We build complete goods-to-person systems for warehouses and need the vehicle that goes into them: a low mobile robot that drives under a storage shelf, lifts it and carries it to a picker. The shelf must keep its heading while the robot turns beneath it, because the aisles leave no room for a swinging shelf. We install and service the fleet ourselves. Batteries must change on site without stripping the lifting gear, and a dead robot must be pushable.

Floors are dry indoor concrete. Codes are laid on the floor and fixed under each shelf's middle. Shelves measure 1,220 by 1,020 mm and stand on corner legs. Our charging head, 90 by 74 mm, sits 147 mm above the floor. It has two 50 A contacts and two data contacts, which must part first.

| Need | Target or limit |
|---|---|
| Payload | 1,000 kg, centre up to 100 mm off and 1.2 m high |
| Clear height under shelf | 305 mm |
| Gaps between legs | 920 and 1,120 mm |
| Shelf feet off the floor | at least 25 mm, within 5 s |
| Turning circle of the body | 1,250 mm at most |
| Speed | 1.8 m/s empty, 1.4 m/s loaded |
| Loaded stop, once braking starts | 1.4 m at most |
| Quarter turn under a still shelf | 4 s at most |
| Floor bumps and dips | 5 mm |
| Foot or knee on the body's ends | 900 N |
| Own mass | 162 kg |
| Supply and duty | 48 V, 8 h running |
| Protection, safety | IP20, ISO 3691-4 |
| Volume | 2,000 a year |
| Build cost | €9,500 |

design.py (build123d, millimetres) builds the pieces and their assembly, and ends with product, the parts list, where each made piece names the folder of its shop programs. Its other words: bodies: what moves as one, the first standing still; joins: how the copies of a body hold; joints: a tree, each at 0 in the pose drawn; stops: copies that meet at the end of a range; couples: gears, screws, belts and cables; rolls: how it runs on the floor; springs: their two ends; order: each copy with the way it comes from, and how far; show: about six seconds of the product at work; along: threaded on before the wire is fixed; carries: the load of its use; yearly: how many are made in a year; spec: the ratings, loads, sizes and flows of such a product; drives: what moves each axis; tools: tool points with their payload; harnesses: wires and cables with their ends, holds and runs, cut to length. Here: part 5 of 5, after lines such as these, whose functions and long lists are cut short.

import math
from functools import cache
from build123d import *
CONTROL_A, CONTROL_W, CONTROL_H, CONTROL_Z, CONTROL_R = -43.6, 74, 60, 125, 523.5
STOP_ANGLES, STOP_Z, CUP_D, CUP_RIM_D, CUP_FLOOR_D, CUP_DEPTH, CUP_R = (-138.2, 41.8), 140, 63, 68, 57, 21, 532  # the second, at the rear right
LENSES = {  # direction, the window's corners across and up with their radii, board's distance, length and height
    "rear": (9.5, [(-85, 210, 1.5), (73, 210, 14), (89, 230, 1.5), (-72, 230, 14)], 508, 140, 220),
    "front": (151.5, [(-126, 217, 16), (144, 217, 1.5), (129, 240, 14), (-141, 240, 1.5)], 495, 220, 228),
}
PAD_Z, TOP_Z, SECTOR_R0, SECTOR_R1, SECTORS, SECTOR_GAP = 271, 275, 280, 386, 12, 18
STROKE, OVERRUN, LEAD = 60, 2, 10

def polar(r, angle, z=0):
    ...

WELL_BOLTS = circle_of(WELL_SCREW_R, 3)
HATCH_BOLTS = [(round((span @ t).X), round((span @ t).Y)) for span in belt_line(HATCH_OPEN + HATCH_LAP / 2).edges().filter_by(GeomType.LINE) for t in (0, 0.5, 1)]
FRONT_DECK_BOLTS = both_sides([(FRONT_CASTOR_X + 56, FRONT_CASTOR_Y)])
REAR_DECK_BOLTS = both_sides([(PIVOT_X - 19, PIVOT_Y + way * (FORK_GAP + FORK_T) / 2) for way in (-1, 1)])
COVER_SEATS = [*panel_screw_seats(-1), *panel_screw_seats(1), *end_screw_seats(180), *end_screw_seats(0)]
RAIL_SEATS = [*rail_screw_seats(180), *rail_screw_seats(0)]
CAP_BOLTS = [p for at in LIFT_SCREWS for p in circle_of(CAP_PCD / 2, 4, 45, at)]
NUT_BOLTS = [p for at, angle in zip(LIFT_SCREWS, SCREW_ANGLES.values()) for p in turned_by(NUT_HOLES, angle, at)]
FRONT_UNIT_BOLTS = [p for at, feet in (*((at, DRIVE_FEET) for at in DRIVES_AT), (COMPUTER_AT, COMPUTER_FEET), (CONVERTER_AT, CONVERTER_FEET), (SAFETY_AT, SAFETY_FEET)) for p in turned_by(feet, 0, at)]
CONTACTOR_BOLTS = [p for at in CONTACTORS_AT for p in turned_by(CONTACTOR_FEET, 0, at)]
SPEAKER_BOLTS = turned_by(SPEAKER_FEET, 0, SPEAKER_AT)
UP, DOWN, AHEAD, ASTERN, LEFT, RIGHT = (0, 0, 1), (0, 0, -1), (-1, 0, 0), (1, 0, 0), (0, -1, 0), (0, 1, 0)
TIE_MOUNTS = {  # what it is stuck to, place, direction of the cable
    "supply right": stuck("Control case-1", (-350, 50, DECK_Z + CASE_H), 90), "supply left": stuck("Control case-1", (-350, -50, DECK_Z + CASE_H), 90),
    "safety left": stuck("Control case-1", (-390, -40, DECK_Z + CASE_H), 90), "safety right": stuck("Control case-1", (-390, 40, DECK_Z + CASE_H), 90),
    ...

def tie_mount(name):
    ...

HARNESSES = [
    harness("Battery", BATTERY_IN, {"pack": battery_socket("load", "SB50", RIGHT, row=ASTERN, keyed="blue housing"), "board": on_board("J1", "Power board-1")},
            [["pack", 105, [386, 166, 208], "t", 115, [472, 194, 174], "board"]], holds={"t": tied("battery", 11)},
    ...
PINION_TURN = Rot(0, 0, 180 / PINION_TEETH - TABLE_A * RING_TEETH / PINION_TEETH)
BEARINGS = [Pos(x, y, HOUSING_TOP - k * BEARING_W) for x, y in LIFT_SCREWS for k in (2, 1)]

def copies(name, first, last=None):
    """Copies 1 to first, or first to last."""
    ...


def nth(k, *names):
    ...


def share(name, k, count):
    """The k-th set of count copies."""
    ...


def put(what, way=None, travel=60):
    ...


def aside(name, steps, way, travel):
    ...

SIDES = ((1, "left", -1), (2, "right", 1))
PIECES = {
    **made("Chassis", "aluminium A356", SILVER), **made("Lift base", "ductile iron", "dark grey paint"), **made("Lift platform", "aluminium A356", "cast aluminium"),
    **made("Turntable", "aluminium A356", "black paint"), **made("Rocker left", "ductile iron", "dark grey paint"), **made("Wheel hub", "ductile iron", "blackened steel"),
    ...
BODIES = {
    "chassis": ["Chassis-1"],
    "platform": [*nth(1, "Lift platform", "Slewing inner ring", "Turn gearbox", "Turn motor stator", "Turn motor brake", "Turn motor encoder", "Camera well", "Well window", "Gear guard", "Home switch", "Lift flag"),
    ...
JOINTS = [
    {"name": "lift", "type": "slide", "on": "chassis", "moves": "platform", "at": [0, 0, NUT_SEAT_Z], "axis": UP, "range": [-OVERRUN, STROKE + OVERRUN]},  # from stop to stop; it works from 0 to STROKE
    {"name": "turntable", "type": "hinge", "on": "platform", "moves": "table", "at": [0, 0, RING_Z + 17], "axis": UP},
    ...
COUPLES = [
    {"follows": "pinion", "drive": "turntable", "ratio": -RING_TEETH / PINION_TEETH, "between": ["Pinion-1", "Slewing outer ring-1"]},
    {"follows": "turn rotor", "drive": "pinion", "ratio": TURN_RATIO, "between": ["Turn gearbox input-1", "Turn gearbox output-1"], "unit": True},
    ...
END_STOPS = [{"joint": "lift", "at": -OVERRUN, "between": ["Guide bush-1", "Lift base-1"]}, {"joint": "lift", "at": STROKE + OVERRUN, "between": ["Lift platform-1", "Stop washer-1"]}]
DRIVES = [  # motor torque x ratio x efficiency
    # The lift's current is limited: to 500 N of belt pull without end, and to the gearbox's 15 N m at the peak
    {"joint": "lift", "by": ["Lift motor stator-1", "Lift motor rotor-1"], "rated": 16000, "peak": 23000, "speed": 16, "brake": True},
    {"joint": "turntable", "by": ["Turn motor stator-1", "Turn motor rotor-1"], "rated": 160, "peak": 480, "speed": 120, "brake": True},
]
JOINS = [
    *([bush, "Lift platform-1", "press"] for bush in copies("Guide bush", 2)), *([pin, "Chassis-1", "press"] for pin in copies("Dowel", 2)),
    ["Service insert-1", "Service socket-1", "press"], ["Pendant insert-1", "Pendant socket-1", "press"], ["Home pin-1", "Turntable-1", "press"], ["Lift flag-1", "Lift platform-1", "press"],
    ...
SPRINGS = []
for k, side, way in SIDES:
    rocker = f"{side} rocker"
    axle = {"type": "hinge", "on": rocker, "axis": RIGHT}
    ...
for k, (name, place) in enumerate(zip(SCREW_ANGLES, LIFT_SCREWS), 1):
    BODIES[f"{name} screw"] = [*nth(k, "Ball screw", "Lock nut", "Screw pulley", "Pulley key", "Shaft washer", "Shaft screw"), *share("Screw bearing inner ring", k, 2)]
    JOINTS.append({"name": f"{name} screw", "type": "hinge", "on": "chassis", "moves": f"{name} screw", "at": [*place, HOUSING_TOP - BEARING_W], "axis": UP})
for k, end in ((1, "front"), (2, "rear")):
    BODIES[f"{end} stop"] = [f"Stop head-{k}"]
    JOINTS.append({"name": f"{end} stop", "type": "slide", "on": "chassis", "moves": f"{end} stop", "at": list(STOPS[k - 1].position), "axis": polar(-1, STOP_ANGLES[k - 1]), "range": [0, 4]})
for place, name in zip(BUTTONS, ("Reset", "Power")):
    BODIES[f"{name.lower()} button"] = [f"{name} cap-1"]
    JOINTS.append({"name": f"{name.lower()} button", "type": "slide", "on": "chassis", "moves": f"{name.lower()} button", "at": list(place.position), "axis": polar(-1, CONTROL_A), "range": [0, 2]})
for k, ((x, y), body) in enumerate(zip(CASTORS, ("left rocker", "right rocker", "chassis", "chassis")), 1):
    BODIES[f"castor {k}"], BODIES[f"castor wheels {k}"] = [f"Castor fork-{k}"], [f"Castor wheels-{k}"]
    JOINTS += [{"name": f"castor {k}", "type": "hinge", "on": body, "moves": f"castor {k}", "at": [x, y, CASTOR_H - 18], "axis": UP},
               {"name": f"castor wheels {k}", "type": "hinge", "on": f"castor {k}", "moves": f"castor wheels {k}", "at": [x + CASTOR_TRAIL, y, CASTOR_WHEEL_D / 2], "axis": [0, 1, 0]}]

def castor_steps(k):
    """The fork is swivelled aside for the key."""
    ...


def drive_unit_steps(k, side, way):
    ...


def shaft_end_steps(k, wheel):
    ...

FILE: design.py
def switch_steps(switch, k, forward):
    back = tuple(-v for v in forward)
    return [put(switch, back), put(f"Switch nut-{2 * k - 1}", back), put(f"Switch nut-{2 * k}", forward)]


def end_shell_steps(k, end):
    steps = [put(f"{end} shell-1")]
    for n, side, way in SIDES:
        inward = polar(-1, way * LENSES[end.lower()][0])
        steps += [put(f"{end} lens {side}-1", inward), put(f"{end} lamp board-{n}", inward), put(share("Lamp screw", 2 * (k - 1) + n, 2), inward)]
    screws = share("Cover screw", k + 2, 2)
    return [*aside(f"{end.lower()} shell", steps, UP, 220), *(put(screw, seat.z_dir, 30) for screw, seat in zip(screws, COVER_SEATS[2 * k + 2:]))]


def side_panel_steps(k, side, way):
    out = polar(1, STOP_ANGLES[k - 1])
    return [*aside(f"{side} panel", [put(f"Side panel {side}-1"), put(f"Stop cup-{k}", out), put(nth(k, "Stop button", "Stop head"), out, 80), put(f"Stop nut-{k}", polar(-1, STOP_ANGLES[k - 1]))], (0, way, 0), 200),
            put(share("Cover screw", k, 2), (0, way, 0), 30), put(f"Waist band {side}-1", UP, 80)]


CONTROL_OUT, CONTROL_IN = polar(1, CONTROL_A), polar(-1, CONTROL_A)
ORDER = [
    put("Chassis-1"),
    *castor_steps(3), *castor_steps(4), put(copies("Top plate post", 2), UP, 100), put(copies("Post screw", 2), DOWN), put(copies("Dowel", 2), UP, 100),
    put("Battery cleat-1", UP, 100), put(copies("Cleat screw", 2), UP, 100),
    *aside("lift base", [
        put("Lift base-1"), *(put(nth(k, "Screw bearing outer ring", "Screw bearing inner ring"), UP) for k in range(1, len(BEARINGS) + 1)),
        put(copies("Bearing cap", 3), UP), put(copies("Bearing cap screw", len(CAP_BOLTS)), UP), *(put(nth(k, "Ball screw", "Ball nut"), UP, 90) for k in (1, 2, 3)), put(copies("Lock nut", 3), DOWN),
        *(step for k in (1, 2, 3) for step in shaft_end_steps(k, f"Screw pulley-{k}")), put(nth(1, "Idler stud", "Idler roller"), DOWN),
        put(copies("Guide column", 2), UP), put(copies("Column screw", 2), DOWN)], UP, 200),
    put(copies("Lift base screw", 4), UP, 220), put(tie_mount("camera"), UP, 160),
    *aside("lift drive", [
        put("Lift motor plate-1"), put(nth(1, "Lift gearbox", "Lift gearbox output", "Lift gearbox input"), UP), put(copies("Lift gearbox screw", 4), DOWN), *shaft_end_steps(4, "Motor pulley-1"),
        put(nth(1, "Lift motor stator", "Lift motor rotor", "Lift motor brake", "Lift motor encoder"), UP), put(share("Motor screw", 3, 4), UP, 140)], UP, 220),
    # With the three nuts set level, the endless belts are slipped over the pulleys from below while the motor plate is slack
    *({"put": [belt], "in_place": "wound"} for belt in copies("Lift belt", 2)), put("Draw nut-1", UP), put("Draw screw-1", AHEAD, 50),
    put(copies("Motor plate washer", 3), UP, 200), put(copies("Motor plate screw", 3), UP, 200),
    *aside("hatch", [put("Belt hatch-1"), put("Camera window-1", UP), put("Camera boot-1", UP)], DOWN, 80), put(copies("Hatch screw", len(HATCH_BOLTS)), DOWN),
    *aside("cameras", [put("Camera bracket-1"), put("Camera-1", UP), put(share("Camera screw", 1, 2), UP), put("Camera-2", DOWN), put(share("Camera screw", 2, 2), DOWN)], UP, 180),
    *aside("lift switches", [put("Switch bracket-1"), *switch_steps("Proximity switch-1", 1, ASTERN), *switch_steps("Proximity switch-2", 2, ASTERN)], UP, 180), put(copies("Bracket screw", 6), UP, 180),
    *(step for side in SIDES for step in drive_unit_steps(*side)), put(copies("Slide washer", 3), UP, 90),
    *aside("platform", [
        put("Lift platform-1"), put(copies("Guide bush", 2), DOWN), put("Lift flag-1", DOWN),
        put(nth(1, "Turn gearbox", "Turn gearbox output", "Turn gearbox input"), DOWN, 130), put(copies("Turn gearbox screw", 4), UP), put(tie_mount("turn"), ASTERN),
        put(nth(1, "Turn motor stator", "Turn motor rotor", "Turn motor brake", "Turn motor encoder"), LEFT), put(share("Motor screw", 4, 4), LEFT, 140),
        {"put": ["Pinion key-1"], "path": [polar(8, PINION_TURN.orientation.Z), [0, 0, 40]]}, put("Pinion-1", UP), put("Shaft washer-5", UP), put("Shaft screw-5", UP), *switch_steps("Home switch-1", 3, UP)], UP, 220),
    put(copies("Ball nut screw", len(NUT_BOLTS)), UP, 90), put(copies("Stop washer", 2), UP), put(copies("Stop washer screw", 2), UP),
    put(nth(1, "Slewing inner ring", "Slewing outer ring"), UP), put(copies("Slewing ring screw", 12), UP),
    *aside("well", [put("Camera well-1"), put("Well window-1", UP, 80)], UP, 80), put(copies("Well screw", len(WELL_BOLTS)), UP), put("Gear guard-1", UP), put(copies("Guard screw", 5), UP),
    put("Front deck-1", UP, 140), put(copies("Front bearer post", 4), UP, 140),
    *(step for k, name in ((1, "Speaker deck"), (2, "Power deck")) for step in aside(name.lower(), [put(f"{name}-1"), put(f"Rear bearer post-{k}", UP), put(f"Bearer post nut-{k}", DOWN)], UP, 140)),
    put(copies("Rear bearer post", 3, 4), UP, 140), put(copies("Deck screw", len(FRONT_DECK_BOLTS + REAR_DECK_BOLTS)), UP, 140),
    # With the wheels hanging, the top plates' screws are long enough to draw the springs down
    put(copies("Top plate", 2), UP, 80), put(copies("Top plate screw", 4), UP),
    *aside("control plate", [put("Control plate-1"), put(["Button-1", "Reset cap-1"], CONTROL_OUT), put(["Button-2", "Power cap-1"], CONTROL_OUT), put(nth(1, "Service socket", "Service insert"), CONTROL_OUT),
                             put(nth(1, "Pendant socket", "Pendant insert"), CONTROL_OUT), put(copies("Socket nut", 2) + copies("Button nut", 2), CONTROL_IN)], CONTROL_OUT, 80),
    put(copies("Control plate screw", 2), UP, 160),
    *(step for k in (1, 2) for step in aside(f"scanner {k}", [put(f"Scanner bracket-{k}"), put(nth(k, "Scanner", "Scanner head"), UP), put(share("Scanner screw", k, 2), DOWN)], UP, 170)),
    put(copies("Scanner bracket screw", 4), UP, 130),
    *aside("front scanner", [put("Scanner plate-1"), put(nth(1, "Safety scanner", "Safety scanner head"), UP), put(copies("Safety scanner screw", 4), DOWN)], UP, 180), put(copies("Scanner plate screw", 2), UP, 180),
    put([*copies("Servo drive", 2), *copies("Contactor", 2), *nth(1, "Converter", "Safety controller", "Speaker")], UP, 140), put(["Computer-1", *copies("Aerial", 2)], UP, 140),
    put(copies("Unit screw", len(FRONT_UNIT_BOLTS + CONTACTOR_BOLTS + SPEAKER_BOLTS)), UP, 140),
    put(copies("Board standoff", 12), UP, 140), put(nth(1, "Main board", "Power board"), UP, 130), put(copies("Board screw", 8), UP, 130), put(copies("Roof standoff", 4), UP, 130),
    put("Control case-1", UP, 130), put(copies("Case screw", 4), UP, 140),
    {"put": ["Battery-1"], "path": [[32, 0, 0], [0, 0, 42], [260, 0, 0]]}, put(copies("Battery screw", 2), UP, 220), put(copies("Tie mount", len(TIE_MOUNTS) - 2), UP, 140),
    *aside("charging port", [put("Charging pocket-1"), put(copies("Charging contact", 2) + copies("Pilot contact", 2), ASTERN, 80), *(put(copies(name, 4), AHEAD) for name in ("Contact washer", "Contact nut", "Lug nut")),
                             put("Pocket bracket-1", AHEAD), put(copies("Pocket screw", 4), AHEAD)], UP, 200), put(copies("Pocket bracket screw", 2), UP, 200),
    put(copies("Contactor nut", 4), UP, 90),
    *(put(f"Edge rail-{k}", (way, 0, 0), 200) for k, _, way in SIDES), *(put(f"Rail screw-{k}", seat.z_dir, 30) for k, seat in enumerate(RAIL_SEATS, 1)),
    *(put(f"Safety edge-{k}", (way, 0, 0), 200) for k, _, way in SIDES),
    *end_shell_steps(1, "Front"), *end_shell_steps(2, "Rear"), *(step for side in SIDES for step in side_panel_steps(*side)), put("Power roof-1", UP), put(copies("Roof screw", 4), UP),
    put(copies("Cover bearer", 2), UP), put(copies("Bearer screw", 8), UP),
    *aside("table", [put("Turntable-1"), put("Home pin-1", DOWN), put("Load pad-1", UP)], UP, 60), put(copies("Table screw", 12), UP), put("Inner disc-1", UP), put(copies("Disc screw", 6), UP),
    put("Top cover-1", UP, 80), *(put(share("Waist screw", k, 2), (0, way, 0), 70) for k, _, way in SIDES),
]

product = {
    "name": "Shelf-lifting warehouse robot, 1000 kg",
    "yearly": 2000,
    "pieces": PIECES,
    "bodies": BODIES,
    "joins": JOINS,
    "joints": JOINTS,
    "stops": END_STOPS,
    "couples": COUPLES,
    "springs": SPRINGS,
    "drives": DRIVES,
    "rolls": {"along": [-1, 0, 0], "wheels": [["left wheel", "Tyre-1"], ["right wheel", "Tyre-2"], *([f"castor wheels {k}", f"Castor wheels-{k}"] for k in range(1, 5))]},
    "tools": [{"on": "Turntable-1", "at": [0, 0, TOP_Z], "payload_kg": 1000}],
    "carries": [{"on": ["Load pad-1"], "newtons": 9810}],
    "harnesses": HARNESSES,
    "order": ORDER,
    "show": [{"move": {"roll": 600}, "seconds": 1.5}, {"move": {"lift": STROKE}, "seconds": 4}, {"light": True, "seconds": 0.3}, {"move": {"turntable": 90}, "seconds": 1.5},
             {"move": {"roll": 0}, "seconds": 1.5}, {"move": {"lift": 0}, "seconds": 4}],
    "spec": {"size": [1095, 830, 275], "grams": 162000, "volts": 48, "run_hours": 8, "ip": 20},
}
